**Throwable tracked scout robot with a righting arm**

**Who needs it and why**
- Our customer equips police and rescue teams. It sells the robot in a kit with its own hand controller and charger.
- A team throws or carries the robot into a building, drives it, then leaves it to watch and listen.

**Volume**
- 200 a year.

**Size and mass**
- At most 330 mm long, 305 mm wide and 280 mm high over everything, with the arm folded.
- At most 3.0 kg with battery.

**Landing and righting**
- Works after a 4 m drop onto a hard floor.
- Gets from its back onto its tracks within 5 s, unaided.
- The righting arm carries 5 N m about its pivot, and an overload must not break its drive.

**Driving**
- At least 0.8 m/s on the level.
- Climbs a 35 degree slope and a 100 mm step.
- Stops within 1 s of losing the radio link.

**Watching and listening**
- Ahead: finds people in full darkness, at 320 x 240 pixels or better.
- Behind: a picture in poor light, at 640 x 480 pixels or better.
- Picks up normal speech in the room.

**Power**
- 11.1 V nominal; two hours at a mean draw of 20 W.
- Works with the customer's charger: 12.6 V, 2 A, three contacts, one of which reads the battery's temperature.
- Users change the battery in the field without disturbing the electronics.

**Environment**
- IP67.
- -40 to +55 °C in use.

The designer's answer:

## What the drop and the slope ask

Stopping distance governs the design. The mean deceleration in a fall is height over travel: 4,000 mm / 5 mm is 800 g, and 4,000 / 25 is 160 g. Cameras and gearheads need the second figure.

My parts add up to hull 2.05 + tracks 0.60 + drive wheels 0.36 + idlers 0.26 + arm 0.17 = 3.4 kg. That is over the limit, so I size the drives for 3.4 kg.

- Slope: 3.44 x 9.81 x sin 35° = 19.4 N, or 9.68 N a track. At the belt's 53.2 mm radius that is 0.51 N m a wheel.
- Righting: with the mass midway between the axles, the moment about the rear axle is 33.7 N x 88.5 mm = 2.98 N m. The arm's tip pushes 153.5 mm ahead of that axle, so with 19.4 N. On a 168.5 mm arm that is 3.3 N m.

## Four choices that set the layout

| Question | Taken | Rejected | Why it loses |
|---|---|---|---|
| What yields in a landing? | Wheels with plastic spokes | Rigid wheels | Only 4.9 mm of tread lies outside the belt's carcass: about 800 g |
| Where do the track motors lie? | Across the hull, one low and one high | End to end | Two of 72.5 mm need 145 mm between faces that are 109 mm apart; the robot grows from 273 to 309 mm, over the limit |
| What protects the arm's drive? | A sprung vee on a ridge | A friction clutch | With two 8.8 mm faces at a friction of 0.15, 5.5 N m needs 2.1 kN; the vee needs 625 N |
| How is the hull made? | Milled from solid | Die-cast | At 200 a year a die is hard to justify, and every sealing face would still be milled |

The hull is 142 mm wide between the tracks. The arm pivots at the tail and folds into a groove in the lid, where the tracks stand higher than it does. Outside the tracks it would meet the floor first in a side landing.

## Wheels that are also the suspension

Each drum has ten curved spokes, up to 3 mm thick, moulded in TPU over an aluminium core. I estimate 25 mm of travel and 2.0 kN a wheel for a flat 4 m landing, still to be tested.

The shaft turns in two needle bearings with centres 13.9 mm apart. The track's middle is 19.2 mm from the inner one, so the outer carries 2.0 x 19.2 / 13.9 = 2.8 kN against a static rating of 5.3 kN. Plain washers at both ends of the housing take the thrust.

## A belt without a tensioner

The track is natural rubber on an endless aramid carcass, which hardly stretches under the peak pull of 1.5 N m / 53.2 mm = 28 N. Fixed axle centres therefore suffice. The drum's 17 ribs drive 35 lugs. The drum's flange and the outer dome guide the 50 mm belt with 0.2 mm of play a side.

## Track drive

The 26:1 gearmotor gives 0.4 N m at 285 rpm. A 24 to 38 tooth stage makes that 0.63 N m at 180 rpm, or a rated 0.6 after its losses. The slope asks 0.51 N m plus an estimated belt ripple of 0.1, which slightly exceeds the rating; the peak of 1.5 N m covers short climbs, and long ones need a lower gear.

The motors lie 11.3 mm above and below the axles. Their 22 mm cans pass each other with 0.6 mm between them.

The gear slips between bronze discs at 2 x 0.15 x 780 N x 8.8 mm = 2.1 N m. The gearhead then sees 1.3 N m of its rated 2.4.

## An arm that lets go before its gearhead

A 561:1 gearmotor and a 26 to 30 tooth stage give 3.6 N m rated and 4.2 peak, against 3.3 for righting. The gearhead's 5.2 N m limit is 6.0 at the arm, so the clutch must let go between 5 and 6.

- The spring's rate is 86.8 N/mm: 625 N seated, 729 N after the 1.2 mm lift.
- An 82 degree vee then rides over at 5.2 to 5.95 N m, for friction of 0.10 to 0.15.

That window is narrow, so each clutch is tried on a fixture and its spring seat faced to suit. Hub and shaft share a hexagon, so the encoder still reads the blade's angle after a slip. At 5 N m the 7075 blade sees about 115 MPa, before the notch at its foot, against a yield of about 500.

## Keeping water out

The lid has an O-ring; the end modules and hatch have flat gaskets squeezed from 1 to 0.8 mm. Screws that open into the hull carry O-rings. Lip seals close the turning shafts. Two ports in the hatch serve for leak testing and purging with dry gas.

## Pieces, materials and processes

| Pieces | Material | Process | What it asks of the shape |
|---|---|---|---|
| Tub, lid, hatch, end modules, bezels | 6061-T6 | Milled; anodised | Corner radii, pockets open to the cutter |
| Motor brackets, steady | 6061-T6 | Milled | Posts or foot in one piece with the plate |
| Axle housings | 6061-T6 | Turned; anodised | Bearing and seal seats in one chucking |
| Wheel cores; arm blade | 7075-T6 | Turned and broached; milled | Through hexagon; flat bar |
| Wheel shafts, arm hub | Stainless 420 | Turned, milled, hardened, ground | Plain journals |
| Arm shaft, spring seat | Stainless 316 | Turned; shaft also milled, ground | Non-magnetic at the encoder |
| Gears, pinions | 16MnCr5 | Turned, hobbed, case-hardened | Open ends for the hob |
| Clutch spring | Spring steel | Coiled, preset | Closed ends |
| Drums, domes | TPU | Injection moulded | Draft, snaps that strip |
| Tracks; port cap | Natural rubber; silicone | Compression moulded | Carcass held taut by the core |
| Saddles, cradles, battery holder | PA12 | Powder printed | Melted-in thread inserts |
| Gaskets; pads | Silicone; foam | Laser-cut | Flat |
| Friction discs, pressure plates | Phosphor bronze, stainless 304 | Laser-cut | Flat |
| Camera strap, lamp window | 5052-H32, PC | Laser-cut | Flat |
| Boards | FR4 | Etched, reflowed | Holes for screws |

Motors, bearings, seals, cameras, radio, antennas, switch, sockets and battery are bought.

## Power, eyes and leads

Six cells, three in series, give 11.1 V x 4.6 Ah = 51 Wh. A thermal core of 384 x 288 pixels looks ahead through germanium, since it needs no light. A 720 x 576 low-light camera with a lamp looks back. The microphone sits behind a waterproof membrane.

No lead crosses a moving joint. Loops let the lid stand on its right edge while plugged in.

## Building it and changing the battery

Track motors go into the tub first, then the axle units from the sides, the drive board and the rear cradle. The end modules follow, then the lid, the battery on its hatch, the wheels and tracks, and last the blade.

The pack comes out with the hatch, after eight screws. Its plug is pulled outside the hull, and the lid stays shut. A fresh pack goes in on a spare hatch, or on the same one after undoing the holder's four screws.

## Check against the brief

| Target | Verdict |
|---|---|
| 330 x 305 x 280 mm | Met: 294 x 273 x 252.5 |
| 3.0 kg | Missed: about 3.4 kg. Before release 0.44 kg must come off, and whatever larger wheels and domes add, unless the customer accepts the extra mass |
| 4 m drop | Missed on paper, and still to be tested. The wheels need 25 mm, but the hatch's plug heads clear the floor by 24.7 and, on its back, the switch's knob by 23.6, so a flat landing uses the travel up and the hull touches. One on an end uses it up from about 2 m, one on a single wheel sooner; on its side the drive wheels' domes fold by only 9.5 mm and the idlers' by 7 before the track's edge strikes, and 4,000 / 7 is 570 g. The wheels, their spokes and the domes must grow; the limits leave (330 - 294) / 2 = 18 mm of radius and (305 - 273) / 2 = 16 mm of dome a side. Whether that is enough has to be worked out and tested, and it costs mass and a lower gear |
| Righting in 5 s | To be tested; the arm's full 180° takes 2.6 s at 70°/s |
| Arm carries 5 N m | Held, not lifted, if the estimated friction is right: the clutch lets go at 5.2 or more, but the drive gives 4.2 at most. The highest release is 5.95 against the gearhead's 6.0, so each clutch is tested. Release must also be measured worn and at -40 °C; if it strays outside 5 to 6, the arm needs a stronger gearhead |
| 0.8 m/s | Met: 334 mm a turn x 3 turns/s = 1.0 m/s |
| 35° slope | Missed on paper for long climbs: it asks 0.61 N m against 0.6 rated, and the controller keeps the motors to 1.3 A over 2 s, so the peak can't help for longer. The track drive needs a lower gear, the more so with larger wheels; grip is open too |
| 100 mm step | To be tested, and doubtful: the edge stands 41.5 mm above the axle, so the track meets the step's upright face and has to climb it by grip. Larger wheels leave at least 41.5 - 18 = 23.5 mm of that, so if the track still slips, its cleats need a softer rubber, which wears faster |
| Stop on lost link | To be tested; watchdog set to 0.5 s |
| Pictures | Pixel counts met: 384 x 288 against 320 x 240 ahead, 720 x 576 against 640 x 480 behind. Finding people in darkness and the rear view in poor light are to be tested |
| Speech | To be tested |
| 11.1 V, two hours at 20 W | Met at room temperature: 51 / 20 = 2.5 h; cold to be tested |
| Charger | Not shown yet: the three-pole socket with thermistor and 3 A fuse suits 12.6 V and 2 A, but the customer must still give us the plug's type, pin order and thermistor curve |
| Battery change | Met, with hex keys: eight screws with a spare hatch, twelve without |
| IP67; -40 to +55 °C | To be tested, with the drop repeated cold; how warm 20 W makes the sealed hull and its cells at +55 °C has to be worked out |
| 200 a year | Processes suit it; not costed |

Two points remain. The domes are nearly flat, which keeps the robot narrow, but if it comes to rest on its side it stays there. That is unsolved: the new domes must be round enough to roll it off, within the same 16 mm a side. The clutch spring works close to its limit and must be preset.

The model below still has the small wheels, the low domes, the high gear and the extra mass, and I won't release it until all four are settled.

design.py (build123d, millimetres) builds the pieces and their assembly, and ends with product, the parts list, where each made piece names the folder of its shop programs. Its other words: bodies: what moves as one, the first standing still; joins: how the copies of a body hold; joints: a tree, each at 0 in the pose drawn; holds_by: the pair that keeps a setting, or hand, or load; flexible: thin and springy; couples: gears, screws, belts and cables; rolls: how it runs on the floor; cables: drawn only; order: each copy with the way it comes from, and how far; show: about six seconds of the product at work; along: threaded on before the wire is fixed; yearly: how many are made in a year; spec: the ratings, loads, sizes and flows of such a product; drives: what moves each axis. Part 1 of 3:

FILE: design.py
"""Throwable tracked scout robot with a righting arm. The front is -x, the left side is -y."""

import math

from build123d import *


# ---- Axes. Hull pieces are drawn about the point midway between the axles.
AXLE_X, AXLE_Z = 88.5, 58.5
PIVOT_X, PIVOT_Z = 103.5, 10.8
ARM_ANGLE, ARM_STOWED = 135, 180  # from straight back, over the top
SIDES = (-1, 1)

# ---- Threads and seals
PITCH = {2: 0.4, 2.5: 0.45, 3: 0.5, 4: 0.7, 5: 0.8, 6: 1, 8: 0.75, 12: 1, 16: 1}  # fine from M8 up
CLEAR = {2: 2.4, 2.5: 2.7, 3: 3.4}  # M2.5 close, so that the O-ring under a sealing screw's head has a seat
HEAD = {2: 3.8, 2.5: 4.5, 3: 5.5}  # ISO 4762
SPOT, SINK = {2: 4.2, 2.5: 4.8}, {2: 2, 2.5: 2.5}  # counterbores and their depths
THREAD = 5.3  # depth of the blind M2.5 threads
INSERT_D, INSERT_L = 3.5, 4  # M2.5 heat-set insert
CORD, CORD_GROOVE, CORD_ROOM = 1.5, 2, 1.2  # O-ring cord, width of its groove, room across it
GASKET, GASKET_SEAT, PAD_SEAT = 1, 0.8, 0.7
SQUEEZE = (GASKET - GASKET_SEAT) / 2  # on each face of a gasket
GASKET_BAND, GASKET_EAR, GASKET_HOLE, GASKET_BLEND, GASKET_ROOM = 2.6, 5.6, 2.6, 2, 0.3  # the band fills 79% of its gland where that is narrowest
LEAD_IN, RING_LEAD_IN, RING_LEAD_ANGLE = 0.4, 0.45, 30  # widths of a plain lead-in and of the slender one that an O-ring slides over
RING_LEAD_DEPTH = RING_LEAD_IN / math.tan(math.radians(RING_LEAD_ANGLE))
SLIP = 0.1  # play round a spigot, a side

# ---- Tub. Rectangles are (from, to, from, to) on the two axes of their face.
HALF_WIDTH, INNER = 71, 65.5
NOSE, TAIL, END_WALL = -98, 93, 5
BOTTOM, FLOOR, DECK, RIM, TOP = -31, -29.6, -26.5, 27, 31
CAVITY, CAVITY_R = (NOSE + END_WALL, TAIL - END_WALL, -INNER, INNER), 6.5
FILL_R, FILL_TOP = (15, 10), 22.7  # fuller corners, front and rear, in which the axle flanges' threads end blind
LID_TAIL = 97
LUG_REACH, FRONT_LUG, REAR_LUG = 12.5, 57, 60
LUG_HEEL = 8
SIDE_OUTLINE = [(NOSE, BOTTOM), (TAIL, BOTTOM), (LID_TAIL + LUG_REACH, -LUG_HEEL), (LID_TAIL + LUG_REACH, RIM - LUG_REACH),
                (LID_TAIL, RIM), (NOSE, RIM), (NOSE - LUG_REACH, RIM - LUG_REACH), (NOSE - LUG_REACH, -LUG_HEEL)]
SLING_TOP, SLING_SPOT, SLING_THREAD = 18, 4, 3.5
SLING_HOLES = [(x, s * 68, SLING_TOP) for x in (-104.8, 103) for s in SIDES]
SIDE_POCKETS = [(*x, *z) for x in ((-45, -17.6), (-15.4, 15.4), (17.6, 59.5)) for z in ((12.8, 21.4), (-8.4, 8.4), (-23.8, -12.6))]
SIDE_POCKET_DEPTH, SIDE_POCKET_R = 4.2, 2.2
BOARD_RIB_Y, BOARD_RIB_W = 2, 7  # under the middle of the drive board
FLOOR_POCKETS = [(CAVITY[0], -53, -18.5, 18.5), *[(-51, -8.5, *sorted((s * 46.5, BOARD_RIB_Y + s * BOARD_RIB_W / 2))) for s in SIDES], (66, CAVITY[1], -18.5, 18.5),
                 *[(*x, *sorted((s * a, s * b))) for x, a, b in (((CAVITY[0], -53), 25.5, INNER), ((-51, CAVITY[1] - FILL_R[1]), 52.3, INNER), ((66, CAVITY[1]), 25.5, 50.3)) for s in SIDES]]
BOSS_D, BOARD_SEAT = 5.8, -22
DRIVE_BOARD_HOLES = [*[(x, s * 49.4, BOARD_SEAT) for x in (-42, -13) for s in SIDES], *[(x, BOARD_RIB_Y, BOARD_SEAT) for x in (-42.5, -20)]]
WINDOW_R, END_CUT = 4, END_WALL + 0.5  # windows and screw holes run on through the fuller corners
FRONT_WINDOW, FRONT_SEAL = (-52, 52, -17, 17), (-56, 56, -24.8, 24.8)
REAR_WINDOW, REAR_SEAL = (-55, 52, -22.5, 19.5), (-59, 59, -29.6, 26.2)
SEAL_R = 3
FRONT_SCREWS = [(s * y, t * 21) for y in (23.7, 52.5) for s in SIDES for t in SIDES]
REAR_SCREWS_LOW = [*[(y, -26.4) for y in (-38, 0, 38)], *[(s * 55.5, -24.5) for s in SIDES], (55.5, -7)]
REAR_SCREWS_SUNK, REAR_SCREWS_RAISED = ([(y, 22.3) for y in ys] for ys in ((-29, 50), (6, 28)))  # under the blocks, and on bosses between them
REAR_SCREWS = REAR_SCREWS_LOW + REAR_SCREWS_SUNK + REAR_SCREWS_RAISED
PROP_Y, PROP_T = 22, 7  # saddles between floor and lid
FRONT_PROPS, REAR_PROPS, REAR_FEET = (-82.5, -71), (63, 78), (71, 82)
FLOOR_SCREWS = [(x, s * PROP_Y, BOTTOM) for xs in (FRONT_PROPS, REAR_FEET) for s in SIDES for x in xs]

# ---- Battery hatch and battery
HATCH, HATCH_R, HATCH_FACE = (-8.5, 65.5, -52.5, 52.5), 5, -33.2
OPENING, HATCH_SEAL = (-1, 58, -45, 45), (-7.5, 64.5, -51.5, 51.5)
BATTERY_X = (OPENING[0] + OPENING[1]) / 2
HATCH_SCREWS = [*[(BATTERY_X + s * 33, y) for s in SIDES for y in (-38, 0, 38)], *[(BATTERY_X, s * 48.5) for s in SIDES]]
HATCH_SPOT, HATCH_SPOT_DEPTH = 5, 1
HATCH_TOP, KEY_R = -29, 9  # the hatch's solid spigot, which armours the pack; rounder rear corners let it in one way only
TEST_PORTS = [(BATTERY_X - s * 23.8, s * 40.7) for s in SIDES]  # inlet and outlet, for the leak test and for purging with dry gas
PLUG_THREAD, PLUG_D, PLUG_SEAT, PLUG_HEAD, PLUG_SUNK = 3, 12, 12.5, 1.8, 1.2
PACK, PACK_R, PAD_T, PAD_FREE = (55.6, 69, 37.4), 9.2, 2, 3  # six 18650 cells, three wide and two high
HOLDER_WALL, HOLDER_END, HOLDER_PLAY, HOLDER_POST, HOLDER_TOE = 1.2, 3, 0.3, 8, 44.3
PAD, LEDGE_Y, LEDGE_TOP, LEDGE_R = (42, 7), 30.5, -27, 2  # the pack lies with its ends on two padded ledges, 4 clear of the plate
LEDGES = [(BATTERY_X, s * LEDGE_Y) for s in SIDES]
PACK_SOCKET, PACK_SOCKET_Z, PACK_PLUG_Y = (14, 10), (3, 15), -41  # on the pack's left end, its mouth up
PACK_PLUG, PACK_PLUG_H, PACK_PLUG_IN, PACK_PLUG_GRIP = (11.5, 5), 9, 6, 0.02  # MR30, which holds by friction
POLES, POLE_D = (-3.5, 0, 3.5), 2.4  # the cavities of its contacts
HOLDER_SCREWS = [(BATTERY_X + t * 13, s * 40.5) for s in SIDES for t in SIDES]

# ---- Lid
PANEL_TOP, RECESS_FLOOR = 32.2, 31.8
PANEL, PANEL_R = (-66.7, 60.4, -65, 65), 3
RECESS, RECESS_R = [(-61, 60), (-36, 24), (30, 24), (30, 60)], 2  # the right one; the left is its mirror image
RECESSES = [[(x, s * y) for x, y in RECESS] for s in SIDES]
ARM_GROOVE, GROOVE_FLOOR = (-66.7, -17.5, 6.5), 29  # its front end and its two sides
PEG_SEATS, PEG_D, PEG_FLOOR = [(x, y) for x in (-73, 66, 78) for y in ARM_GROOVE[1:]], 3, 27.8  # blind seats for the pegs of accessories
SPIGOT_END, SPIGOT_WALL, SEAL_Z, RIB_Z = 23, 2.5, 25, 26.5
LID_ROOM = (CAVITY[0] + SPIGOT_WALL, CAVITY[1] - SPIGOT_WALL, SPIGOT_WALL - INNER, INNER - SPIGOT_WALL)
LID_POCKETS = {29.6: [(LID_ROOM[0], -76, -18.5, 18.5), (LID_ROOM[0], -67, 25.5, LID_ROOM[3]), (60.5, LID_ROOM[1], 25.5, LID_ROOM[3]),
                      (60.5, LID_ROOM[1], LID_ROOM[2], -25.5), (60.5, LID_ROOM[1], 9.5, 18.5)],
               30.5: [(-65, 35, LID_ROOM[2], -19), (-65, 58.5, 8, LID_ROOM[3])],
               27.7: [(-65, 63, -17.5, 6.5)]}  # by the height of their ceiling
LID_POCKET_R = CAVITY_R - SPIGOT_WALL
SCREW_SEAT, EDGE_Y, EDGE_THREAD = 28.5, 68.2, 6
EDGE_SCREWS = [(x, s * EDGE_Y) for x in (-40.2, -3.2, 33.8) for s in SIDES]
CORNER_SCREWS = [(x, s * (EDGE_Y - 0.4)) for x in FRONT_PROPS + REAR_PROPS for s in SIDES]
PROP_SCREWS = [(x, s * PROP_Y) for xs in (FRONT_PROPS, REAR_PROPS) for s in SIDES for x in xs]
SWITCH_AT, CHARGE_AT, PORT_AT = (46.5, -48), (46.5, -28), (-83.5, -41.5)
SWITCH_D, SWITCH_H, SWITCH_FLANGE, KNOB_RIM, SWITCH_FLUTES, SWITCH_TURN = 19, 2.7, 0.5, 1.8, 6, 90
SWITCH_TAIL, CHARGE_TAIL, SPINDLE_D, SPINDLE_L = 24, 10, 6, 4
PORT_D, PORT_TAB, PORT_TAB_W, PORT_TAB_R, PORT_BLEND, PORT_FLOOR, PORT_MOUTH = 15, 16, 7.5, 2.2, 6, 29.4, 5.5
SCOOP_AT, SCOOP_D, SCOOP_FLOOR = (PORT_AT[0], PORT_AT[1] + PORT_D / 2), 5, 28.4  # lets a nail under the cap's rim
ANCHOR_Y, ANCHOR_D = -12, 3  # the peg under the cap's tab, from the port's middle
MAIN_BOARD_HOLES = [(x, y, SPIGOT_END) for x in (-40, 50) for y in (15.5, 55.5)]
RADIO_HOLES = [(x, y, SPIGOT_END) for x in (-52, 2) for y in (-55.5, -26.5)]

# ---- End modules
FRONT_PLATE, FRONT_PLATE_X = (-56.8, 56.8, -25.6, 25.6), -100
BEZEL, BEZEL_T, BEZEL_EYE, BEZEL_BEVEL, BLOCK_R = (39, 25), 3, 15.5, 0.6, 3.2
BEZEL_SCREWS = [(s * 15.5, t * 8.5) for s in SIDES for t in SIDES]
PANE_D, PANE_T, PANE_RING, PANE_FLOAT, PANE_RELIEF, LENS_D, LENS_BORE, BEZEL_THREAD = 20, 2, 16, 0.2, 20.6, 14, 14.2, 5.6
PANE_SEAT, RING_SEAT = PANE_D + 2 * CORD_ROOM, PANE_RING + 2 * CORD + 0.2
FRONT_EYE_X, REAR_EYE_X, REAR_EYE = -106.3, 111.7, (19.7, -10.8)
SPIGOT_H, FRONT_SPIGOT_WALL = 2, 1.4
POD_Y, POD_Z, EAR_X, POD_X = (28, 40.5, 53.2), (-6.5, 11), -110.3, -113
MIC_Y, MIC_D, MIC_SEAT, MIC_FLOOR, SOUND_HOLE, MEMBRANE_D, MEMBRANE_T = 34.2, 9.7, 9.8, -108.5, 1.5, 7, 0.3
ANTENNA_X, ANTENNA_Y, ANTENNA_TOP = -106.3, 46.5, 194
POD_ROOM, POD_FLOOR = (41.5, 50.5, -5, 5), -111
CORE, CORE_L, CRADLE_WALL, CRADLE_Y, CRADLE_EAR = 26, 15.2, 1.3, 17.2, 1.6  # thermal core
REAR_PLATE, REAR_PLATE_X = (-59.8, 59.8, -30.4, RIM - 0.2), 95.2
GEAR_BLOCK, GEAR_BLOCK_X = (REAR_PLATE[0], -40, -4.5, REAR_PLATE[3]), 120
LEFT_BLOCK, RIGHT_BLOCK = (-43.5, -18, -23.6, REAR_PLATE[3]), (39.7, REAR_PLATE[1], 0, REAR_PLATE[3])
CAMERA_BLOCK = (0.2, 40.5, -23.6, 2.2)
BLOCK_X, SLOPE_X, BLOCK_BEVEL = 117.5, 109, 2.5
TETHER, TETHER_FROM, TETHER_AT, TETHER_D, TETHER_X = (-HALF_WIDTH, -50, -4.5, 8.5), 113, (-62, 2), 9, 123
GEAR_SLOT, GEAR_SLOT_X, GEAR_SLOT_R = (-55, -41.5, -2.5, 24.1), 117, 2.6
REAR_PILOTS = [(44, REAR_WINDOW[1] - SLIP, REAR_WINDOW[2] + SLIP, REAR_WINDOW[3] - SLIP), (REAR_WINDOW[0] + SLIP, -46, REAR_WINDOW[2] + SLIP, -9)]
HIGH_SEAT = 96  # of the upper screws, whose tips end short of the lid's spigot
CAMERA, CAMERA_X, CAMERA_R = 22, 102, 3.2
STRAP_Y, STRAP_W, STRAP_T = 15.5, 8, 1.5
LAMP_AT, LAMP_BOARD, LAMP_X, LAMP_SCREW, LAMP_SLOT, LAMP_PANE, LAMP_PANE_T = (-27.5, -10.2), (11, 22.6), 108, 8.4, (8, 11), (11, 14), 1.5

# ---- Track. A woven carcass in its outer band carries the pull. Under the band stands a row of lugs, each round one eye, and the drums' ribs run between their feet.
TRACK_Y, TRACK_W, SEAT_R, BAND_R = 102, 50, 43, 54.3
CLEATS, CLEAT_W, CLEAT_FOOT, EDGE_BEVEL = 75, 2.6, 5.4, 2
LUGS, EYE_D, EYE_R, VEE_FOOT, VEE_TOP = 35, 6, 49.2, 11.2, 3
RIBS, RIB_FOOT, RIB_TOP, RIB_R, RIB_END = 17, 4.8, 4, 46.2, 117
PITCH_R = 2 * AXLE_X * RIBS / (LUGS - RIBS) / math.pi  # the carcass's line: lugs and ribs have the same pitch on it
SOLE, INSTEP = 10.5, 11.5  # a lug's foot below and above
# The inner band joins the feet at the outer edge. Each of its spans is a slack fold, which opens from 5.6 in the bends to 8.7 on the straights
FOLD_T, FOLD_H, FOLD_DEPTH, FOLD_CROWN, FOLD_ROOT, FOLD_R = 1, 2.4, 9, 2.5, 1.5, 1
CARCASS_W, CARCASS_T = 48, 0.8  # precured, and from the inner edge, on which it stands in the mould
STAY_W = 1  # between the cleats, the print of the mould's ribs, which keep the carcass on the core's teeth

# ---- Needle bearings: HK1010 in the wheels' housings and HK1210 on the arm's hub
WHEEL_BEARING_BORE = 10  # shaft diameter, inside the needles
WHEEL_BEARING_OD = 14  # outside diameter, once pressed in
WHEEL_BEARING_L = 10  # width
WHEEL_BEARING_NEEDLE = 1.5  # needle diameter
WHEEL_BEARING_N = 18  # needles
WHEEL_BEARING_WALL = 0.5  # cup wall
SLEEVE_BEARING_BORE = 12  # shaft diameter, inside the needles
SLEEVE_BEARING_OD = 16  # outside diameter, once pressed in
SLEEVE_BEARING_L = 10  # width
SLEEVE_BEARING_NEEDLE = 1.5  # needle diameter
SLEEVE_BEARING_N = 22  # needles
SLEEVE_BEARING_WALL = 0.5  # cup wall

# ---- Wheels and axles. Places along an axle are distances from the robot's middle plane.
DISC_R, FLANGE_IN, FLANGE_OUT, BARREL_END, DOME_TOP, IDLER_TOP = 52.5, 75, 76.8, 127.2, 136.5, 134
RING_R, CUP_R = 30, 7.5
HUB_IN, HUB_OUT, CUP_FLOOR, HUB_R, CORE_D, HEX, HEX_HOLE = 106.5, 118.5, 120.5, 11.2, 18, 8, 8.05
SPOKES, SPOKE_T, SPOKE_SWEEP, SPOKE_MIDDLE, SPOKE_IN, SPOKE_SLANT, DRAFT = 10, 3, 28, (26, 20), 79, (11, 38), 0.6
SHAFT_D, COLLAR_D, COLLAR_END, NOSE_D, SHAFT_BORE, SHAFT_BORE_END, WHEEL_THREAD = WHEEL_BEARING_BORE, 12, 76.5, 7.5, 6.5, 88, 10.5
THRUST_D, THRUST_T, END_PLAY = 18, 1, 0.2  # a plain washer at each end of the housing takes the thrust; the collar's is of steel, since it bridges the bearing's seat
HOUSING_FACE, HOUSING_END = COLLAR_END + THRUST_T, HUB_IN - THRUST_T - END_PLAY
BEARING_AT, SEAL_W, SEAL_AT = (77.8, 91.7), 3, 102
AXLE_BORE, FRONT_BORE_END, REAR_BORE_END, FLANGE_THREAD = 33, 58.8, 61.6, 5.8
AXLE_FLANGE_D, AXLE_FLANGE_END, HOUSING_IN, CHAMBER_D, CHAMBER_END, NUT_ROOM, AXLE_RING_AT = 48, 74, 66, 27, 70, 22, 68.3
TUBE_D, TUBE_ROOT_D, TUBE_ROOT_END, TUBE_FROM = 19, 26, 79, 86
FLANGE_SCREWS = [(20 * math.cos(math.radians(a)), 20 * math.sin(math.radians(a))) for a in (90, 120, 240, 270)]  # their -x is toward the hull's end
COUNTERSINK = 6.72  # ISO 10642 M3: the flange's screws lie flush, and the drum's mouth passes over them in a landing

# ---- Track drive, all of it
MODULE, BACKLASH, GEAR_TEETH, PINION_TEETH = 0.8, 0.06, 38, 24
GEAR_IN, GEAR_OUT, GEAR_WEB, GEAR_RECESS, GEAR_BORE = 59.5, 65, 62, 22.6, 12.05
DISC_D, DISC_T, PLATE_D, PLATE_T, FLATS, SPRING_H = 22, 0.5, 25, 1.5, 10.5, 1.15
SHAFT_IN, IDLER_IN, PLATE_AT = 59.7, 74.5, GEAR_OUT + DISC_T
NUT_AT = PLATE_AT + PLATE_T + SPRING_H
MOTOR_D, MOTOR_FACE, MOTOR_RISE, MOTOR_SHAFT, PILOT_D, KEY_W, KEY_TO = 22, 54.5, 11.3, 6, 10, 2, 4  # key to DIN 6885
MOTOR_REACH = math.sqrt((MODULE * (GEAR_TEETH + PINION_TEETH) / 2) ** 2 - MOTOR_RISE**2)
MOTOR_X = MOTOR_REACH - AXLE_X
DRIVE_HEAD, ARM_HEAD, CAN_L, ENCODER_L = 30, 45, 34, 8.5
MOTOR_SCREWS = [(8.5 * math.cos(math.radians(a)), 8.5 * math.sin(math.radians(a))) for a in (60, 180, 300)]
BRACKET_R, BRACKET_T, POST_D, POSTS, UNDER_HEAD = 12.2, 4.5, 6, [(14.5, -5), (14.5, 9), (4, 16)], 1.9
BRACKET_OUTLINE = [(-BRACKET_R, -BRACKET_R), (9, -BRACKET_R), (18, -7.5), (18, 11.5), (6.5, 19.5), (0.5, 19.5), (-BRACKET_R, 10)]
SADDLE_R, SADDLE_BORE, SADDLE_L, SADDLE_RING_AT = 13.8, 22.6, 9.5, 3.7

# ---- Arm. Its pieces are drawn with x along the blade, y toward the blade and z along the pivot, which is the robot's y.
BLADE_IN, BLADE_ROOT, BLADE_TIP, BLADE_L, BLADE_HEEL = 18.4, 4.2, 2, 168.5, -6
BLADE_Y, BLADE_NECK, BLADE_TAPER_FROM = (-16, 5), (12.5, 18), 12
BLADE_RECESSES, BLADE_RECESS_W, BLADE_RECESS_DEPTH = [(62, 87), (99, 124), (136, 161)], 12, 0.4
HUB_Y, ARM_HUB_R, CRANK_L = (-16, -1.6), 7.5, 15.4
TONGUE_W, TONGUE_H, TONGUE_PLAY, TONGUE_BEVEL = 9, 1.5, 0.05, 0.3  # on the crank, in a groove of the blade's foot: it keeps the tip within 0.3 of its line
BLADE_SCREWS, BLADE_SPOT, BLADE_SINK = [(0, sum(HUB_Y) / 2 + s * 3.4) for s in SIDES], 6, 3.2  # counterbores to DIN 373, which leave 0.8 of wall
# The overload clutch works inside the sealed gear room: the spring presses a vee in the end of the hub's sleeve onto a ridge on the gear.
# Hub and shaft are keyed by a hexagon, so the encoder reads the blade's true angle after a slip.
SLEEVE_D, SLEEVE_END, SLEEVE_HOLE, HUB_RING_AT, HEX_DEPTH = SLEEVE_BEARING_BORE, -43.4, 12.8, -4.6, 10.5
SLEEVE_NOSE_D, SLEEVE_NOSE_ANGLE = 10.2, 20  # the taper that opens the seal's lip; the vee ends inside the free lip
GEAR_FACE, RIDGE_TOP, RIDGE_APEX, VEE_ANGLE = -43.5, -42.2, -41.8, 82  # the hub lifts 1.2
ARM_SHAFT_D, ARM_SHAFT_Y, ARM_HEAD_D, ARM_HEX_END, MAGNET_D, MAGNET_T = 8, (-54.2, 46.5), 13, -34, 6, 2
ARM_GEAR_Y, ARM_GEAR_TEETH, ARM_PINION_TEETH = (-50, -44.5), 30, 26
ARM_BEARING_D, ARM_BEARING_W, ARM_BEARING_AT, SLEEVE_BEARING_AT = 16, 5, 41.5, -40.4  # a 688 ball bearing on the right, the needle bearing on the left
ARM_BEARING_SEAT, ARM_BEARING_MOUTH, ARM_BEARING_SHOULDER, ARM_SEAL_END = ARM_BEARING_D - 0.01, ARM_BEARING_D - 0.2, 14.3, -20
CLIP_AT, CLIP_GROOVE, CLIP_SLOT, CLIP_BORE, CLIP_T = ARM_BEARING_AT + ARM_BEARING_W, 16.8, 1.1, 13.5, 1  # groove to DIN 472 behind the ball bearing
ENCODER_D, ENCODER_T = 18, 5.1  # its seat lets the seal and the needle bearing through untouched
CUP_PRESS = 0.03  # of a needle bearing's drawn cup in its reamed aluminium seat
SLEEVE_BEARING_SEAT = SLEEVE_BEARING_OD - CUP_PRESS
COIL_D, COIL_WIRE, COIL_TURNS, COIL_L, COIL_FREE = 15, 3, 5.5, 34.2, 41.4  # 625 N as fitted. Wire to EN 10270-1 DH; the free length is that after presetting
SPRING_SEAT_AT, SPRING_SEAT_D, SPRING_SEAT_T, SPRING_SEAT_NOSE = HUB_Y[1] + COIL_L, 14, 3, 10.2
ARM_MOTOR_Z, ARM_MOTOR_FACE, ARM_BRACKET_T = 6, -37, 7
ARM_MOTOR_X = PIVOT_X - math.sqrt((MODULE * (ARM_GEAR_TEETH + ARM_PINION_TEETH) / 2) ** 2 - (PIVOT_Z - ARM_MOTOR_Z) ** 2)
ARM_BRACKET_SCREWS, ARM_BRACKET_FOOT = [(ARM_MOTOR_FACE - ARM_BRACKET_T / 2, z) for z in (-11, -17.5)], 10
DOWEL_AT, DOWEL_D, DOWEL_L, DOWEL_SEAT, DOWEL_DRILLED = (ARM_MOTOR_FACE - ARM_BRACKET_T / 2, -5.5), 3, 6, 3.4, 4
STEADY_POSTS, STEADY_POST_D, STEADY_PILOT, STEADY_PILOT_L, STEADY_THREAD = [(-13.8, s * 7) for s in SIDES], 7, 5, 1.8, 6
STEADY_AT, STEADY_R, BUSH_D, BUSH_L = 13.6, 6.5, 8, 4  # from the arm motor's face

# ---- Boards
BOARD_T, BOARD_HOLE, LAMP_HOLE, BOARD_R = 1.6, 2.7, 2.2, 2
DRIVE_BOARD, MAIN_BOARD = (-47, -8, -53.5, 53.5), (-44, 54, 11.5, 59.5)
DRIVE_PLUGS = {"battery": (-14.5, -12), "switch": (-14.5, -27), "charge": (-14.5, -39), "left": (-42.5, 14), "right": (-42.5, -14), "arm motor": (-42.5, 38),
               "encoder": (-12.5, 2), "main": (-12.5, 19), "arm": (-12.5, 38)}
MAIN_PLUGS = {"drive": (-21, 55.5), "arm": (37, 55.5), "radio": (-27, 15.5), "service": (-11, 15.5), "thermal": (-40, 28), "mic": (-40, 42), "camera": (16, 55.5), "lamp": (50, 42)}

UP = (Align.CENTER, Align.CENTER, Align.MIN)
DOWN = (Align.CENTER, Align.CENTER, Align.MAX)
CUT = Mode.SUBTRACT


# ---------------------------------------------------------------- sketches and holes
def at_x(x):
    return Plane.YZ.offset(x)


def at_y(y):
    """Its normal is -y."""
    return Plane.XZ.offset(-y)


def at_z(z):
    return Plane.XY.offset(z)


def grown(rect, by):
    return rect[0] - by, rect[1] + by, rect[2] - by, rect[3] + by


def about(centre, size):
    return centre[0] - size[0] / 2, centre[0] + size[0] / 2, centre[1] - size[1] / 2, centre[1] + size[1] / 2


def both_sides(y0, y1, z0, z1):
    return [(-y1, -y0, z0, z1), (y0, y1, z0, z1)]


def rects(plane, spans, r=0, less=(), less_d=0):
    """Rectangles with corners of radius r, less round holes."""
    with BuildSketch(plane) as sketch:
        for u0, u1, v0, v1 in spans:
            with Locations(((u0 + u1) / 2, (v0 + v1) / 2)):
                RectangleRounded(u1 - u0, v1 - v0, r) if r else Rectangle(u1 - u0, v1 - v0)
        if less:
            with Locations(*[p[:2] for p in less]):
                Circle(less_d / 2, mode=CUT)
    return sketch.sketch


def outline(plane, points, rounds=None):
    """A polygon; rounds gives the radius of single corners, by their index."""
    with BuildSketch(plane) as sketch:
        Polygon(*points, align=None)
        for k, r in (rounds or {}).items():
            fillet(sketch.vertices().sort_by_distance(points[k])[0], r)
    return sketch.sketch


def kinks(sketch):
    """The corners of a sketch's outline at which two edges meet at an angle."""
    edges = sketch.face().outer_wire().order_edges()
    return [sketch.vertices().sort_by_distance(b @ 0)[0] for a, b in zip(edges, edges[1:] + edges[:1]) if (a % 1).get_angle(b % 0) > 1]


def section(points, datum=0, rounds=None):
    """The half section of a round piece from (radius, place); datum is the place of its origin."""
    return outline(Plane.XZ, [(r, z - datum) for r, z in points], rounds)


def drill(spots, way, d, depth):
    with Locations(*[Plane(spot, z_dir=way) for spot in spots]):
        Cylinder(d / 2, depth, align=UP, mode=CUT)


def tap(spots, way, size, depth):
    """Blind threads, drilled two pitches deeper."""
    drill(spots, way, size, depth)
    drill(spots, way, size - PITCH[size], depth + 2 * PITCH[size])


def mouth(spots, way, d):
    """The lead-in of a seat."""
    with Locations(*[Plane(spot, z_dir=way) for spot in spots]):
        Cone(d / 2 + LEAD_IN, d / 2, LEAD_IN, align=UP, mode=CUT)


def ring_mouth(spots, way, d):
    """The lead-in of a bore that an O-ring or a lip seal enters."""
    with Locations(*[Plane(spot, z_dir=way) for spot in spots]):
        Cone(d / 2 + RING_LEAD_IN, d / 2, RING_LEAD_DEPTH, align=UP, mode=CUT)


def on_x(x, points):
    return [(x, y, z) for y, z in points]


def on_z(z, points):
    return [(p[0], p[1], z) for p in points]


def teeth(count):
    """An involute spur gear of 20 degrees, one tooth on +x."""
    pitch_r = MODULE * count / 2
    base_r, root_r, tip_r = pitch_r * math.cos(math.radians(20)), pitch_r - 1.25 * MODULE, pitch_r + MODULE
    involute = lambda r: math.tan(a := math.acos(min(base_r / r, 1))) - a
    half = lambda r: (math.pi * MODULE / 2 - BACKLASH) / (2 * pitch_r) + involute(pitch_r) - involute(r)
    with BuildSketch() as sketch:
        with BuildLine():
            for k in range(count):
                spot = lambda r, a: (r * math.cos(a + math.tau * k / count), r * math.sin(a + math.tau * k / count))
                rising, falling = ([spot(r, s * half(r)) for r in (root_r, pitch_r, tip_r)] for s in SIDES)
                ThreePointArc(*rising)
                ThreePointArc(rising[-1], spot(tip_r, 0), falling[-1])
                ThreePointArc(*falling[::-1])
                ThreePointArc(falling[0], spot(root_r, math.pi / count), spot(root_r, math.tau / count - half(root_r)))
        make_face()
    return sketch.sketch


def hexagon(z, across):
    with BuildSketch(at_z(z)) as sketch:
        RegularPolygon(across / 2, 6, major_radius=False)
    return sketch.sketch


def flange_spots(s):
    return [(end * (AXLE_X - u), s * HALF_WIDTH, v) for end in SIDES for u, v in FLANGE_SCREWS]


def bracket_spots(s):
    """The right motor lies above the axle and the left one below it."""
    return [(MOTOR_X + u, s * HALF_WIDTH, s * (MOTOR_RISE - v)) for u, v in POSTS]


# ---------------------------------------------------------------- hull
def two_radii(z, span, front_r, rear_r):
    """A rectangle whose front and rear corners differ."""
    x0, x1, y0, y1 = span
    return outline(at_z(z), [(x0, y0), (x1, y0), (x1, y1), (x0, y1)], {0: front_r, 1: rear_r, 2: rear_r, 3: front_r})


def make_tub():
    with BuildPart() as tub:
        extrude(outline(at_y(0), SIDE_OUTLINE), amount=HALF_WIDTH, both=True)
        extrude(rects(at_x(NOSE), [(-FRONT_LUG, FRONT_LUG, BOTTOM, RIM)]), amount=-LUG_REACH, mode=CUT)
        extrude(rects(at_x(TAIL), [(-REAR_LUG, REAR_LUG, BOTTOM, RIM)]), amount=LID_TAIL + LUG_REACH - TAIL, mode=CUT)
        extrude(rects(at_z(RIM), [CAVITY], CAVITY_R), amount=DECK - RIM, mode=CUT)
        extrude(rects(at_z(DECK), FLOOR_POCKETS, CAVITY_R), amount=FLOOR - DECK, mode=CUT)
        with BuildSketch(at_z(FLOOR)):
            add(rects(Plane.XY, [CAVITY]))
            add(two_radii(0, CAVITY, *FILL_R), mode=CUT)
        extrude(amount=FILL_TOP - FLOOR)
        extrude(rects(at_z(RIM), [grown(CAVITY, RING_LEAD_IN)], CAVITY_R + RING_LEAD_IN), amount=-RING_LEAD_DEPTH, taper=RING_LEAD_ANGLE, mode=CUT)
        with Locations(*DRIVE_BOARD_HOLES):
            Cylinder(BOSS_D / 2, BOARD_SEAT - DECK, align=DOWN)
        tap(DRIVE_BOARD_HOLES, (0, 0, -1), 2.5, THREAD)
        extrude(two_radii(BOTTOM, OPENING, CAVITY_R, KEY_R), amount=DECK - BOTTOM, mode=CUT)
        extrude(rects(at_z(BOTTOM), [HATCH_SEAL], HATCH_R), amount=GASKET_SEAT, mode=CUT)
        drill(on_z(BOTTOM, HATCH_SCREWS), (0, 0, 1), 2.5, DECK - BOTTOM)
        drill(FLOOR_SCREWS, (0, 0, 1), CLEAR[2.5], DECK - BOTTOM)
        drill(FLOOR_SCREWS, (0, 0, 1), SPOT[2.5], SINK[2.5])
        for x, way, window, seal, screws in ((NOSE, 1, FRONT_WINDOW, FRONT_SEAL, FRONT_SCREWS), (TAIL, -1, REAR_WINDOW, REAR_SEAL, REAR_SCREWS)):
            extrude(rects(at_x(x), [window], WINDOW_R), amount=way * END_CUT, mode=CUT)
            extrude(rects(at_x(x), [seal], SEAL_R), amount=way * GASKET_SEAT, mode=CUT)
            drill(on_x(x, screws), (way, 0, 0), 2.5, END_CUT)
        for s in SIDES:
            inward = (0, -s, 0)
            extrude(rects(at_y(s * HALF_WIDTH), SIDE_POCKETS, SIDE_POCKET_R), amount=s * SIDE_POCKET_DEPTH, mode=CUT)
            for x, end in ((-AXLE_X, FRONT_BORE_END), (AXLE_X, REAR_BORE_END)):
                drill([(x, s * HALF_WIDTH, 0)], inward, AXLE_BORE, HALF_WIDTH - end)
                ring_mouth([(x, s * HALF_WIDTH, 0)], inward, AXLE_BORE)
            tap(flange_spots(s), inward, 3, FLANGE_THREAD)
            drill(bracket_spots(s), inward, CLEAR[2.5], HALF_WIDTH - INNER)
            drill(bracket_spots(s), inward, SPOT[2.5], SINK[2.5])
        tap(on_z(RIM, CORNER_SCREWS), (0, 0, -1), 2.5, THREAD)
        drill(on_z(RIM, EDGE_SCREWS), (0, 0, -1), 2.5, EDGE_THREAD)
        drill(SLING_HOLES, (0, 0, 1), SLING_SPOT, RIM - SLING_TOP)  # for a lowering bridle
        tap(SLING_HOLES, (0, 0, -1), 2.5, SLING_THREAD)
    return tub.part


def port_shape(z, play=0):
    with BuildSketch(at_z(z)) as sketch:
        Circle(PORT_D / 2 - play)
        with Locations((0, -PORT_TAB / 2)):
            RectangleRounded(PORT_TAB_W - 2 * play, PORT_TAB - 2 * play, PORT_TAB_R - play)
        fillet(kinks(sketch.sketch_local), PORT_BLEND + play)
    return sketch.sketch


def make_lid():
    groove_from, *groove_sides = ARM_GROOVE
    with BuildPart() as lid:
        extrude(rects(at_z(RIM), [(NOSE, LID_TAIL, -HALF_WIDTH, HALF_WIDTH)]), amount=TOP - RIM)
        extrude(rects(at_z(TOP), [PANEL], PANEL_R), amount=PANEL_TOP - TOP, taper=45)
        for corners in RECESSES:
            extrude(outline(at_z(RECESS_FLOOR), corners, dict.fromkeys(range(4), RECESS_R)), amount=PANEL_TOP - RECESS_FLOOR, dir=(0, 0, 1), mode=CUT)
        extrude(rects(at_z(GROOVE_FLOOR), [(groove_from, LID_TAIL + 5, *groove_sides)], RECESS_R), amount=5, mode=CUT)
        extrude(rects(at_z(RIM), [grown(CAVITY, -SLIP)], CAVITY_R - SLIP), amount=SPIGOT_END - RIM)
        chamfer(lid.edges().group_by(Axis.Z)[0], LEAD_IN)
        with BuildSketch(at_z(SEAL_Z)):
            add(rects(Plane.XY, [CAVITY], CAVITY_R))
            add(rects(Plane.XY, [grown(CAVITY, -CORD_ROOM)], CAVITY_R - CORD_ROOM), mode=CUT)
        extrude(amount=CORD_GROOVE / 2, both=True, mode=CUT)
        bosses = MAIN_BOARD_HOLES + RADIO_HOLES
        for ceiling, spans in {RIB_Z: [LID_ROOM], **LID_POCKETS}.items():
            extrude(rects(at_z(SPIGOT_END), spans, LID_POCKET_R, bosses, BOSS_D), amount=ceiling - SPIGOT_END, mode=CUT)
        tap(bosses, (0, 0, 1), 2.5, THREAD)
        screws = on_z(SCREW_SEAT, EDGE_SCREWS + CORNER_SCREWS + PROP_SCREWS)
        drill(screws, (0, 0, -1), CLEAR[2.5], SCREW_SEAT - RIB_Z)
        drill(screws, (0, 0, 1), SPOT[2.5], PANEL_TOP - SCREW_SEAT)
        notches = [about((x, math.copysign(HALF_WIDTH, y)), (SPOT[2.5], 2 * (HALF_WIDTH - EDGE_Y))) for x, y in EDGE_SCREWS]
        extrude(rects(at_z(SCREW_SEAT), notches), amount=TOP - SCREW_SEAT, mode=CUT)
        extrude(Pos(*PORT_AT) * port_shape(PORT_FLOOR), amount=TOP - PORT_FLOOR, mode=CUT)
        drill(on_z(SCOOP_FLOOR, [SCOOP_AT]), (0, 0, 1), SCOOP_D, TOP - SCOOP_FLOOR)
        drill([(PORT_AT[0], PORT_AT[1] + ANCHOR_Y, PEG_FLOOR)], (0, 0, 1), ANCHOR_D, TOP - PEG_FLOOR)
        drill(on_z(PEG_FLOOR, PEG_SEATS), (0, 0, 1), PEG_D, TOP - PEG_FLOOR)
        for spot, size in ((SWITCH_AT, 16), (CHARGE_AT, 12), (PORT_AT, 8)):
            drill(on_z(RIB_Z, [spot]), (0, 0, 1), size, PANEL_TOP - RIB_Z)
    return lid.part


def make_battery_hatch():
    with BuildPart() as hatch:
        extrude(rects(at_z(BOTTOM), [HATCH], HATCH_R), amount=HATCH_FACE - BOTTOM)
        extrude(two_radii(BOTTOM, grown(OPENING, -SLIP), CAVITY_R - SLIP, KEY_R - SLIP), amount=HATCH_TOP - BOTTOM)
        levels = hatch.edges().group_by(Axis.Z)
        chamfer(levels[0] + levels[-1], LEAD_IN)
        extrude(rects(at_z(HATCH_TOP), [about(ledge, PAD) for ledge in LEDGES], LEDGE_R), amount=LEDGE_TOP - HATCH_TOP)
        for spots, d, depth in ((HATCH_SCREWS, HATCH_SPOT, HATCH_SPOT_DEPTH), (HOLDER_SCREWS, SPOT[2.5], SINK[2.5])):
            drill(on_z(HATCH_FACE, spots), (0, 0, 1), CLEAR[2.5], HATCH_TOP - HATCH_FACE)
            drill(on_z(HATCH_FACE, spots), (0, 0, 1), d, depth)
        drill(on_z(HATCH_FACE, TEST_PORTS), (0, 0, 1), PLUG_THREAD, HATCH_TOP - HATCH_FACE)
        drill(on_z(HATCH_FACE, TEST_PORTS), (0, 0, 1), PLUG_SEAT, PLUG_SUNK)
    return hatch.part


def gasket(seat, seat_r, screws, *windows):
    """A narrow band round the windows, each (rectangle, radius), with an ear round each screw. It has room to spread, so the screws draw metal onto metal."""
    u0, u1, v0, v1 = grown(windows[0][0], -windows[0][1])
    with BuildPart() as flat:
        with BuildSketch():
            for window, r in windows:
                add(rects(Plane.XY, [grown(window, SLIP + GASKET_BAND)], r + SLIP + GASKET_BAND))
            for u, v in screws:
                root = Vector(min(max(u, u0), u1), min(max(v, v0), v1))
                SlotCenterPoint((root + (u, v)) / 2, (u, v), GASKET_EAR)
            for way in (1, -1):
                offset(amount=way * GASKET_BLEND)  # blends the ears in
            add(rects(Plane.XY, [grown(seat, -GASKET_ROOM)], seat_r, screws, GASKET_HOLE), mode=Mode.INTERSECT)
            for window, r in windows:
                add(rects(Plane.XY, [grown(window, SLIP)], r + SLIP), mode=CUT)
        extrude(amount=GASKET)
    return flat.part


def make_front_gasket():
    return gasket(FRONT_SEAL, SEAL_R, FRONT_SCREWS, (FRONT_WINDOW, WINDOW_R))


def make_rear_gasket():
    return gasket(REAR_SEAL, SEAL_R, REAR_SCREWS, (REAR_WINDOW, WINDOW_R), (GEAR_SLOT, GEAR_SLOT_R))


def make_hatch_gasket():
    return gasket(HATCH_SEAL, HATCH_R, HATCH_SCREWS, (OPENING, CAVITY_R))


def bezel_spots(x, centre):
    return on_x(x, [(centre[0] + u, centre[1] + v) for u, v in BEZEL_SCREWS])


def eye(x, centre, way):
    """The seats of a window, its seal and its cushion, the lens bore and the bezel's threads."""
    drill(on_x(x, [centre]), way, PANE_SEAT, PANE_T + PANE_FLOAT)
    ring_mouth(on_x(x, [centre]), way, PANE_SEAT)
    drill(on_x(x, [centre]), way, RING_SEAT, PANE_T + CORD_ROOM)
    drill(on_x(x, [centre]), way, LENS_BORE, 11)
    tap(bezel_spots(x, centre), way, 2, BEZEL_THREAD)


FRONT_SPIGOT = grown(FRONT_WINDOW, -SLIP)
FRONT_RELIEFS = both_sides(22, FRONT_SPIGOT[1] - FRONT_SPIGOT_WALL, FRONT_SPIGOT[2] + FRONT_SPIGOT_WALL, FRONT_SPIGOT[3] - FRONT_SPIGOT_WALL)
CORE_SEAT = NOSE + SPIGOT_H
CRADLE_SPOTS = [(CORE_SEAT, s * CRADLE_Y, 0) for s in SIDES]
MIC_SPOTS = [(s * MIC_Y, 0) for s in SIDES]
ANTENNA_SPOTS = [(ANTENNA_X, s * ANTENNA_Y, POD_Z[1]) for s in SIDES]

def make_front_module():
    with BuildPart() as front:
        extrude(rects(at_x(NOSE), [FRONT_PLATE], BLOCK_R), amount=FRONT_PLATE_X - NOSE)
        extrude(rects(at_x(NOSE), [about((0, 0), BEZEL)], BLOCK_R), amount=FRONT_EYE_X - NOSE)
        extrude(rects(at_x(NOSE), both_sides(POD_Y[0], POD_Y[2], *POD_Z), 1), amount=EAR_X - NOSE)
        extrude(rects(at_x(NOSE), both_sides(*POD_Y[1:], *POD_Z), 1), amount=POD_X - NOSE)
        extrude(rects(at_x(NOSE), [FRONT_SPIGOT], WINDOW_R), amount=SPIGOT_H)
        chamfer(front.edges().group_by(Axis.X)[-1], LEAD_IN)
        extrude(rects(at_x(NOSE), FRONT_RELIEFS, BLOCK_R), amount=SPIGOT_H, mode=CUT)
        extrude(rects(at_x(NOSE), both_sides(*POD_ROOM), BLOCK_R), amount=POD_FLOOR - NOSE, mode=CUT)
        drill(on_x(NOSE, MIC_SPOTS), (-1, 0, 0), MIC_SEAT, NOSE - MIC_FLOOR)  # left: microphone; right: vent
        drill(on_x(NOSE, MIC_SPOTS), (-1, 0, 0), SOUND_HOLE, NOSE - EAR_X)
        eye(FRONT_EYE_X, (0, 0), (1, 0, 0))
        tap(CRADLE_SPOTS, (-1, 0, 0), 2.5, THREAD)
        drill(ANTENNA_SPOTS, (0, 0, -1), 6, POD_Z[1] - POD_ROOM[3] + 2)
        drill(on_x(NOSE, FRONT_SCREWS), (-1, 0, 0), CLEAR[2.5], NOSE - FRONT_PLATE_X)
    return front.part


STRAP_SPOTS = [(TAIL, REAR_EYE[0] + s * STRAP_Y, REAR_EYE[1]) for s in SIDES]
LAMP_SPOTS = [(LAMP_X, LAMP_AT[0], LAMP_AT[1] + s * LAMP_SCREW) for s in SIDES]
LAMP_ROOM, CAMERA_ROOM = grown(about(LAMP_AT, LAMP_BOARD), 0.5), grown(about(REAR_EYE, (CAMERA, CAMERA)), 0.2)
LAMP_SEAT, LAMP_SEAT_R, LAMP_SLOT_R, PILOT_R = grown(about(LAMP_AT, LAMP_PANE), 0.3), 2.3, 2.2, 3.8
TETHER_THREAD, BRACKET_THREAD, LAMP_THREAD = 6, 7, 5
BEVELLED_CORNERS = [(GEAR_BLOCK_X, TETHER[0], -1), (BLOCK_X, RIGHT_BLOCK[1], 1)]
DOWEL_TIGHT, DOWEL_FREE = DOWEL_D - 0.02, DOWEL_D + 0.03


def joined_blocks(x, spans):
    """Rectangles that overlap, with the inside corners that a cutter leaves."""
    with BuildSketch(at_x(x)) as sketch:
        add(rects(Plane.XY, spans))
        corners = {(u, v) for span in spans for u in span[:2] for v in span[2:]}
        fillet([v for v in sketch.vertices() if (round(v.X, 1), round(v.Y, 1)) not in corners], BLOCK_R)
    return sketch.sketch


def dowel_seat(spot, way, d):
    drill([spot], way, d, DOWEL_SEAT)
    drill([spot], way, DOWEL_D - 0.2, DOWEL_DRILLED)


def make_rear_module():
    top = REAR_PLATE[3]
    pivot = lambda y: [(PIVOT_X, y, PIVOT_Z)]
    with BuildPart() as rear:
        extrude(rects(at_x(TAIL), [REAR_PLATE]), amount=REAR_PLATE_X - TAIL)
        extrude(joined_blocks(TAIL, [GEAR_BLOCK, LEFT_BLOCK]), amount=BLOCK_X - TAIL)
        extrude(joined_blocks(TAIL, [CAMERA_BLOCK, RIGHT_BLOCK]), amount=REAR_EYE_X - TAIL)
        extrude(rects(at_x(TAIL), [RIGHT_BLOCK]), amount=BLOCK_X - TAIL)
        slope = [(SLOPE_X, top), (BLOCK_X, top - BLOCK_X + SLOPE_X), (BLOCK_X, top)]
        extrude(outline(at_y(GEAR_BLOCK[1]), slope), amount=GEAR_BLOCK[1] - REAR_PLATE[1], mode=CUT)
        extrude(rects(at_x(TAIL), [GEAR_BLOCK]), amount=GEAR_BLOCK_X - TAIL)
        extrude(joined_blocks(TETHER_FROM, [GEAR_BLOCK, TETHER]), amount=GEAR_BLOCK_X - TETHER_FROM)
        with Locations(Plane((GEAR_BLOCK_X, *TETHER_AT), z_dir=(1, 0, 0))):
            Cylinder(TETHER_D / 2, TETHER_X - GEAR_BLOCK_X, align=UP)
        with Locations(*[Plane(spot, z_dir=(1, 0, 0)) for spot in on_x(TAIL, REAR_SCREWS_RAISED)]):
            Cylinder(BOSS_D / 2, HIGH_SEAT - TAIL, align=UP)
        for y, s in ((GEAR_BLOCK[0], 1), (LEFT_BLOCK[1], -1), (RIGHT_BLOCK[0], 1), (RIGHT_BLOCK[1], -1)):
            extrude(outline(at_x(REAR_PLATE_X), [(y, top), (y + s * BLOCK_BEVEL, top), (y, top - BLOCK_BEVEL)]), amount=GEAR_BLOCK_X - REAR_PLATE_X, dir=(1, 0, 0), mode=CUT)
        for x, y, s in BEVELLED_CORNERS:
            extrude(outline(Plane.XY, [(x, y), (x - BLOCK_BEVEL, y), (x, y - s * BLOCK_BEVEL)]), amount=top, both=True, mode=CUT)
        tap(on_x(TETHER_X, [TETHER_AT]), (-1, 0, 0), 4, TETHER_THREAD)
        extrude(rects(at_x(TAIL), REAR_PILOTS, PILOT_R), amount=-SPIGOT_H)
        extrude(rects(at_x(TAIL), [GEAR_SLOT], GEAR_SLOT_R), amount=GEAR_SLOT_X - TAIL, mode=CUT)
        for d, end in ((ENCODER_D, GEAR_SLOT[0]), (SLEEVE_BEARING_SEAT, ARM_SEAL_END), (SLEEVE_HOLE, LEFT_BLOCK[1])):
            drill(pivot(REAR_PLATE[0]), (0, 1, 0), d, end - REAR_PLATE[0])
        mouth(pivot(REAR_PLATE[0]), (0, 1, 0), ENCODER_D)
        ring_mouth(pivot(GEAR_SLOT[1]), (0, 1, 0), SLEEVE_BEARING_SEAT)
        for d, end in ((ARM_BEARING_SEAT, ARM_BEARING_AT), (ARM_BEARING_SHOULDER, RIGHT_BLOCK[0] - BLOCK_R)):
            drill(pivot(REAR_PLATE[1]), (0, -1, 0), d, REAR_PLATE[1] - end)
        mouth(pivot(REAR_PLATE[1]), (0, -1, 0), ARM_BEARING_MOUTH)
        drill(pivot(CLIP_AT), (0, 1, 0), CLIP_GROOVE, CLIP_SLOT)
        extrude(rects(at_x(TAIL), [CAMERA_ROOM], CAMERA_R), amount=CAMERA_X - TAIL, mode=CUT)
        eye(REAR_EYE_X, REAR_EYE, (-1, 0, 0))
        tap(STRAP_SPOTS, (1, 0, 0), 2.5, THREAD)
        extrude(rects(at_x(TAIL), [LAMP_ROOM], BLOCK_R), amount=LAMP_X - TAIL, mode=CUT)
        extrude(rects(at_x(LAMP_X), [about(LAMP_AT, LAMP_SLOT)], LAMP_SLOT_R), amount=BLOCK_X - LAMP_X, mode=CUT)
        extrude(rects(at_x(BLOCK_X), [LAMP_SEAT], LAMP_SEAT_R), amount=-LAMP_PANE_T, mode=CUT)
        tap(LAMP_SPOTS, (1, 0, 0), 2, LAMP_THREAD)
        tap(on_x(TAIL, ARM_BRACKET_SCREWS), (1, 0, 0), 3, BRACKET_THREAD)
        dowel_seat((TAIL, *DOWEL_AT), (1, 0, 0), DOWEL_TIGHT)
        drill(on_x(TAIL, REAR_SCREWS), (1, 0, 0), CLEAR[2.5], HIGH_SEAT - TAIL)
        drill(on_x(HIGH_SEAT, REAR_SCREWS_SUNK), (1, 0, 0), SPOT[2.5], BLOCK_X - HIGH_SEAT)
    return rear.part


def make_bezel():
    with BuildPart() as bezel:
        extrude(rects(Plane.XY, [about((0, 0), BEZEL)], BLOCK_R, BEZEL_SCREWS, CLEAR[2]), amount=BEZEL_T)
        drill([(0, 0, 0)], (0, 0, 1), BEZEL_EYE, BEZEL_T)
        chamfer(bezel.edges().group_by(Axis.Z)[-1].filter_by(lambda e: e.length > 10 or e.geom_type == GeomType.CIRCLE and e.radius > 3), BEZEL_BEVEL)
        drill([(0, 0, 0)], (0, 0, 1), RING_SEAT, CORD_ROOM)
        drill([(0, 0, 0)], (0, 0, 1), PANE_RELIEF, PANE_FLOAT)
        drill(on_z(BEZEL_T, BEZEL_SCREWS), (0, 0, -1), SPOT[2], SINK[2])
    return bezel.part


def make_port_cap():
    thick = TOP - PORT_FLOOR
    with BuildPart() as cap:
        extrude(port_shape(0, 0.7), amount=thick)
        revolve(section([(0, 0), (PORT_MOUTH / 2 + 0.3, 0), (PORT_MOUTH / 2 + 0.2, -3), (PORT_MOUTH / 2 - 0.4, -3.5), (1.5, -3.5), (1.4, -0.2), (0, -0.2)]), Axis.Z)
        with Locations((0, ANCHOR_Y)):
            Cylinder(ANCHOR_D / 2 - 0.1, PORT_FLOOR - PEG_FLOOR - 0.1, align=DOWN)  # bonded in: the tab is the cap's hinge and tether
    return cap.part


def make_camera_cradle():
    depth = CORE_L + PAD_SEAT
    room = about((0, 0), (CORE + 0.6, CORE + 0.6))
    with BuildPart() as cradle:
        extrude(rects(Plane.XY, [grown(room, CRADLE_WALL)], 2.3), amount=depth + CRADLE_WALL)
        extrude(rects(Plane.XY, [about((0, 0), (2 * CRADLE_Y + 7, 12))], 3, [(s * CRADLE_Y, 0) for s in SIDES], CLEAR[2.5]), amount=CRADLE_EAR)
        extrude(rects(Plane.XY, [room], 1), amount=depth, mode=CUT)
        extrude(rects(at_y(0), [(-8, 8, 3, depth - 1.5)], 2), amount=CORE, both=True, mode=CUT)  # the lead leaves here
    return cradle.part


def make_camera_pad():
    with BuildPart() as pad:
        extrude(rects(Plane.XY, [about((0, 0), (CAMERA - 2, STRAP_W))], 1), amount=GASKET)
    return pad.part


def make_camera_strap():
    with BuildPart() as strap:
        extrude(rects(Plane.XY, [about((0, 0), (2 * STRAP_Y + STRAP_W, STRAP_W))], 2, [(s * STRAP_Y, 0) for s in SIDES], CLEAR[2.5]), amount=STRAP_T)
    return strap.part


def make_lamp_window():
    with BuildPart() as pane:
        extrude(rects(Plane.XY, [about((0, 0), LAMP_PANE)], RECESS_R), amount=LAMP_PANE_T)
    return pane.part


PACK_Z = LEDGE_TOP + PAD_T
PACK_PLUG_AT = (BATTERY_X, PACK_PLUG_Y, PACK_Z + PACK_SOCKET_Z[1])
HOLDER_ROOM, HOLDER_WINDOW = grown(about((BATTERY_X, 0), PACK[:2]), HOLDER_PLAY), (6, 27)


def make_battery_holder():
    """A cage whose two end frames carry the pack in a landing on the back, each by two posts straight over the screws."""
    roof, skin = PACK_Z + PACK[2], grown(HOLDER_ROOM, HOLDER_WALL)
    top, end = roof + HOLDER_END, HOLDER_ROOM[3] + HOLDER_END
    xs = sorted({x for x, _ in HOLDER_SCREWS})
    frame = xs[0] - HOLDER_POST / 2, xs[1] + HOLDER_POST / 2
    arch = lambda span, z, r: outline(at_y(0), [(span[0], HATCH_TOP), (span[1], HATCH_TOP), (span[1], z), (span[0], z)], {2: r, 3: r})
    with BuildPart() as holder:
        extrude(arch(skin, roof + HOLDER_WALL, PACK_R + HOLDER_WALL), amount=skin[3], both=True)
        extrude(rects(at_z(HATCH_TOP), [(*frame, *span[:2]) for span in both_sides(HOLDER_WINDOW[1], end, 0, 0)]), amount=top - HATCH_TOP)
        for x in xs:
            post = [(s * y, z) for s in SIDES for y, z in ((HOLDER_TOE, HATCH_TOP), (HOLDER_TOE, HATCH_TOP + 2 * INSERT_L), (end, top))[::s]]
            extrude(outline(at_x(x), post), amount=HOLDER_POST / 2, both=True)
        extrude(arch(HOLDER_ROOM, roof, PACK_R), amount=HOLDER_ROOM[3], both=True, mode=CUT)
        extrude(rects(at_x(BATTERY_X), both_sides(*HOLDER_WINDOW, DECK + 4, roof + 5), 3), amount=PACK[0], both=True, mode=CUT)
        extrude(rects(at_y(0), [(xs[0] + HOLDER_POST / 2 + 1, xs[1] - HOLDER_POST / 2 - 1, HATCH_TOP - 5, roof - 8)], 5), amount=PACK[1], both=True, mode=CUT)  # the pack's socket passes here
        drill(on_z(HATCH_TOP, HOLDER_SCREWS), (0, 0, 1), INSERT_D, INSERT_L + 1.5)
    return holder.part


def make_battery_pad():
    with BuildPart() as pad:
        extrude(rects(Plane.XY, [about((0, 0), PAD)], LEDGE_R), amount=PAD_FREE)
    return pad.part


# ---------------------------------------------------------------- tracks and wheels
def round_the_track(count, phase):
    """Even steps along the carcass, each as a place on the line between the axles with its +y pointing out of the loop."""
    half = 2 * AXLE_X + math.pi * PITCH_R
    places = []
    for k in range(count):
        lap, run = divmod((k + phase) * 2 * half / count + AXLE_X, half)
        along = min(run, 2 * AXLE_X)
        places.append(Rot(0, 0, 180 * lap) * Location((along - AXLE_X, 0, 0), -math.degrees((run - along) / PITCH_R)))
    return places


def stadium(z, radius):
    with BuildSketch(at_z(z)) as sketch:
        SlotCenterToCenter(2 * AXLE_X, 2 * radius)
    return sketch.sketch


def spans():
    """For each gap between two lugs' feet: its middle, with +x across it and +y out of the loop, and its width."""
    lugs, flank = round_the_track(LUGS, 0), Vector((SOLE + INSTEP) / 4, (SEAT_R + EYE_R - EYE_D / 2) / 2)
    ends = [((a * Pos(flank)).position, (b * Pos(-flank.X, flank.Y)).position) for a, b in zip(lugs, lugs[1:] + lugs[:1])]
    return [(Plane((a + b) / 2, x_dir=b - a, z_dir=(0, 0, 1)).location, (b - a).length) for a, b in ends]


def fold_line(gap):
    """The middle line of a fold, as (x, z), from inside one lug to inside the next."""
    edge = TRACK_W / 2 - FOLD_T / 2
    half = [((gap + FOLD_T) / 2, edge), (gap / 2 - FOLD_ROOT, edge), (FOLD_CROWN / 2, edge + FOLD_T - FOLD_DEPTH)]
    return [(s * x, z) for s in SIDES for x, z in half[::-s]]


def fold(gap):
    top = TRACK_W / 2
    anchor = [(gap / 2 - 0.25, top), (gap / 2 + 0.4, top - 4), (gap / 2 + 1.3, top - 4), (gap / 2 + 1.3, top)]  # it runs out in the lug's flank
    with BuildPart() as strip:
        with BuildSketch(Plane.XZ) as profile:
            with BuildLine():
                FilletPolyline(*fold_line(gap), radius=FOLD_R)
                offset(amount=FOLD_T / 2)
            make_face()
            for s in SIDES:
                Polygon(*[(s * x, z) for x, z in anchor[::s]], align=None)
            fillet(kinks(profile.sketch_local), 0.4)
        extrude(amount=FOLD_H / 2, both=True)
    return strip.part
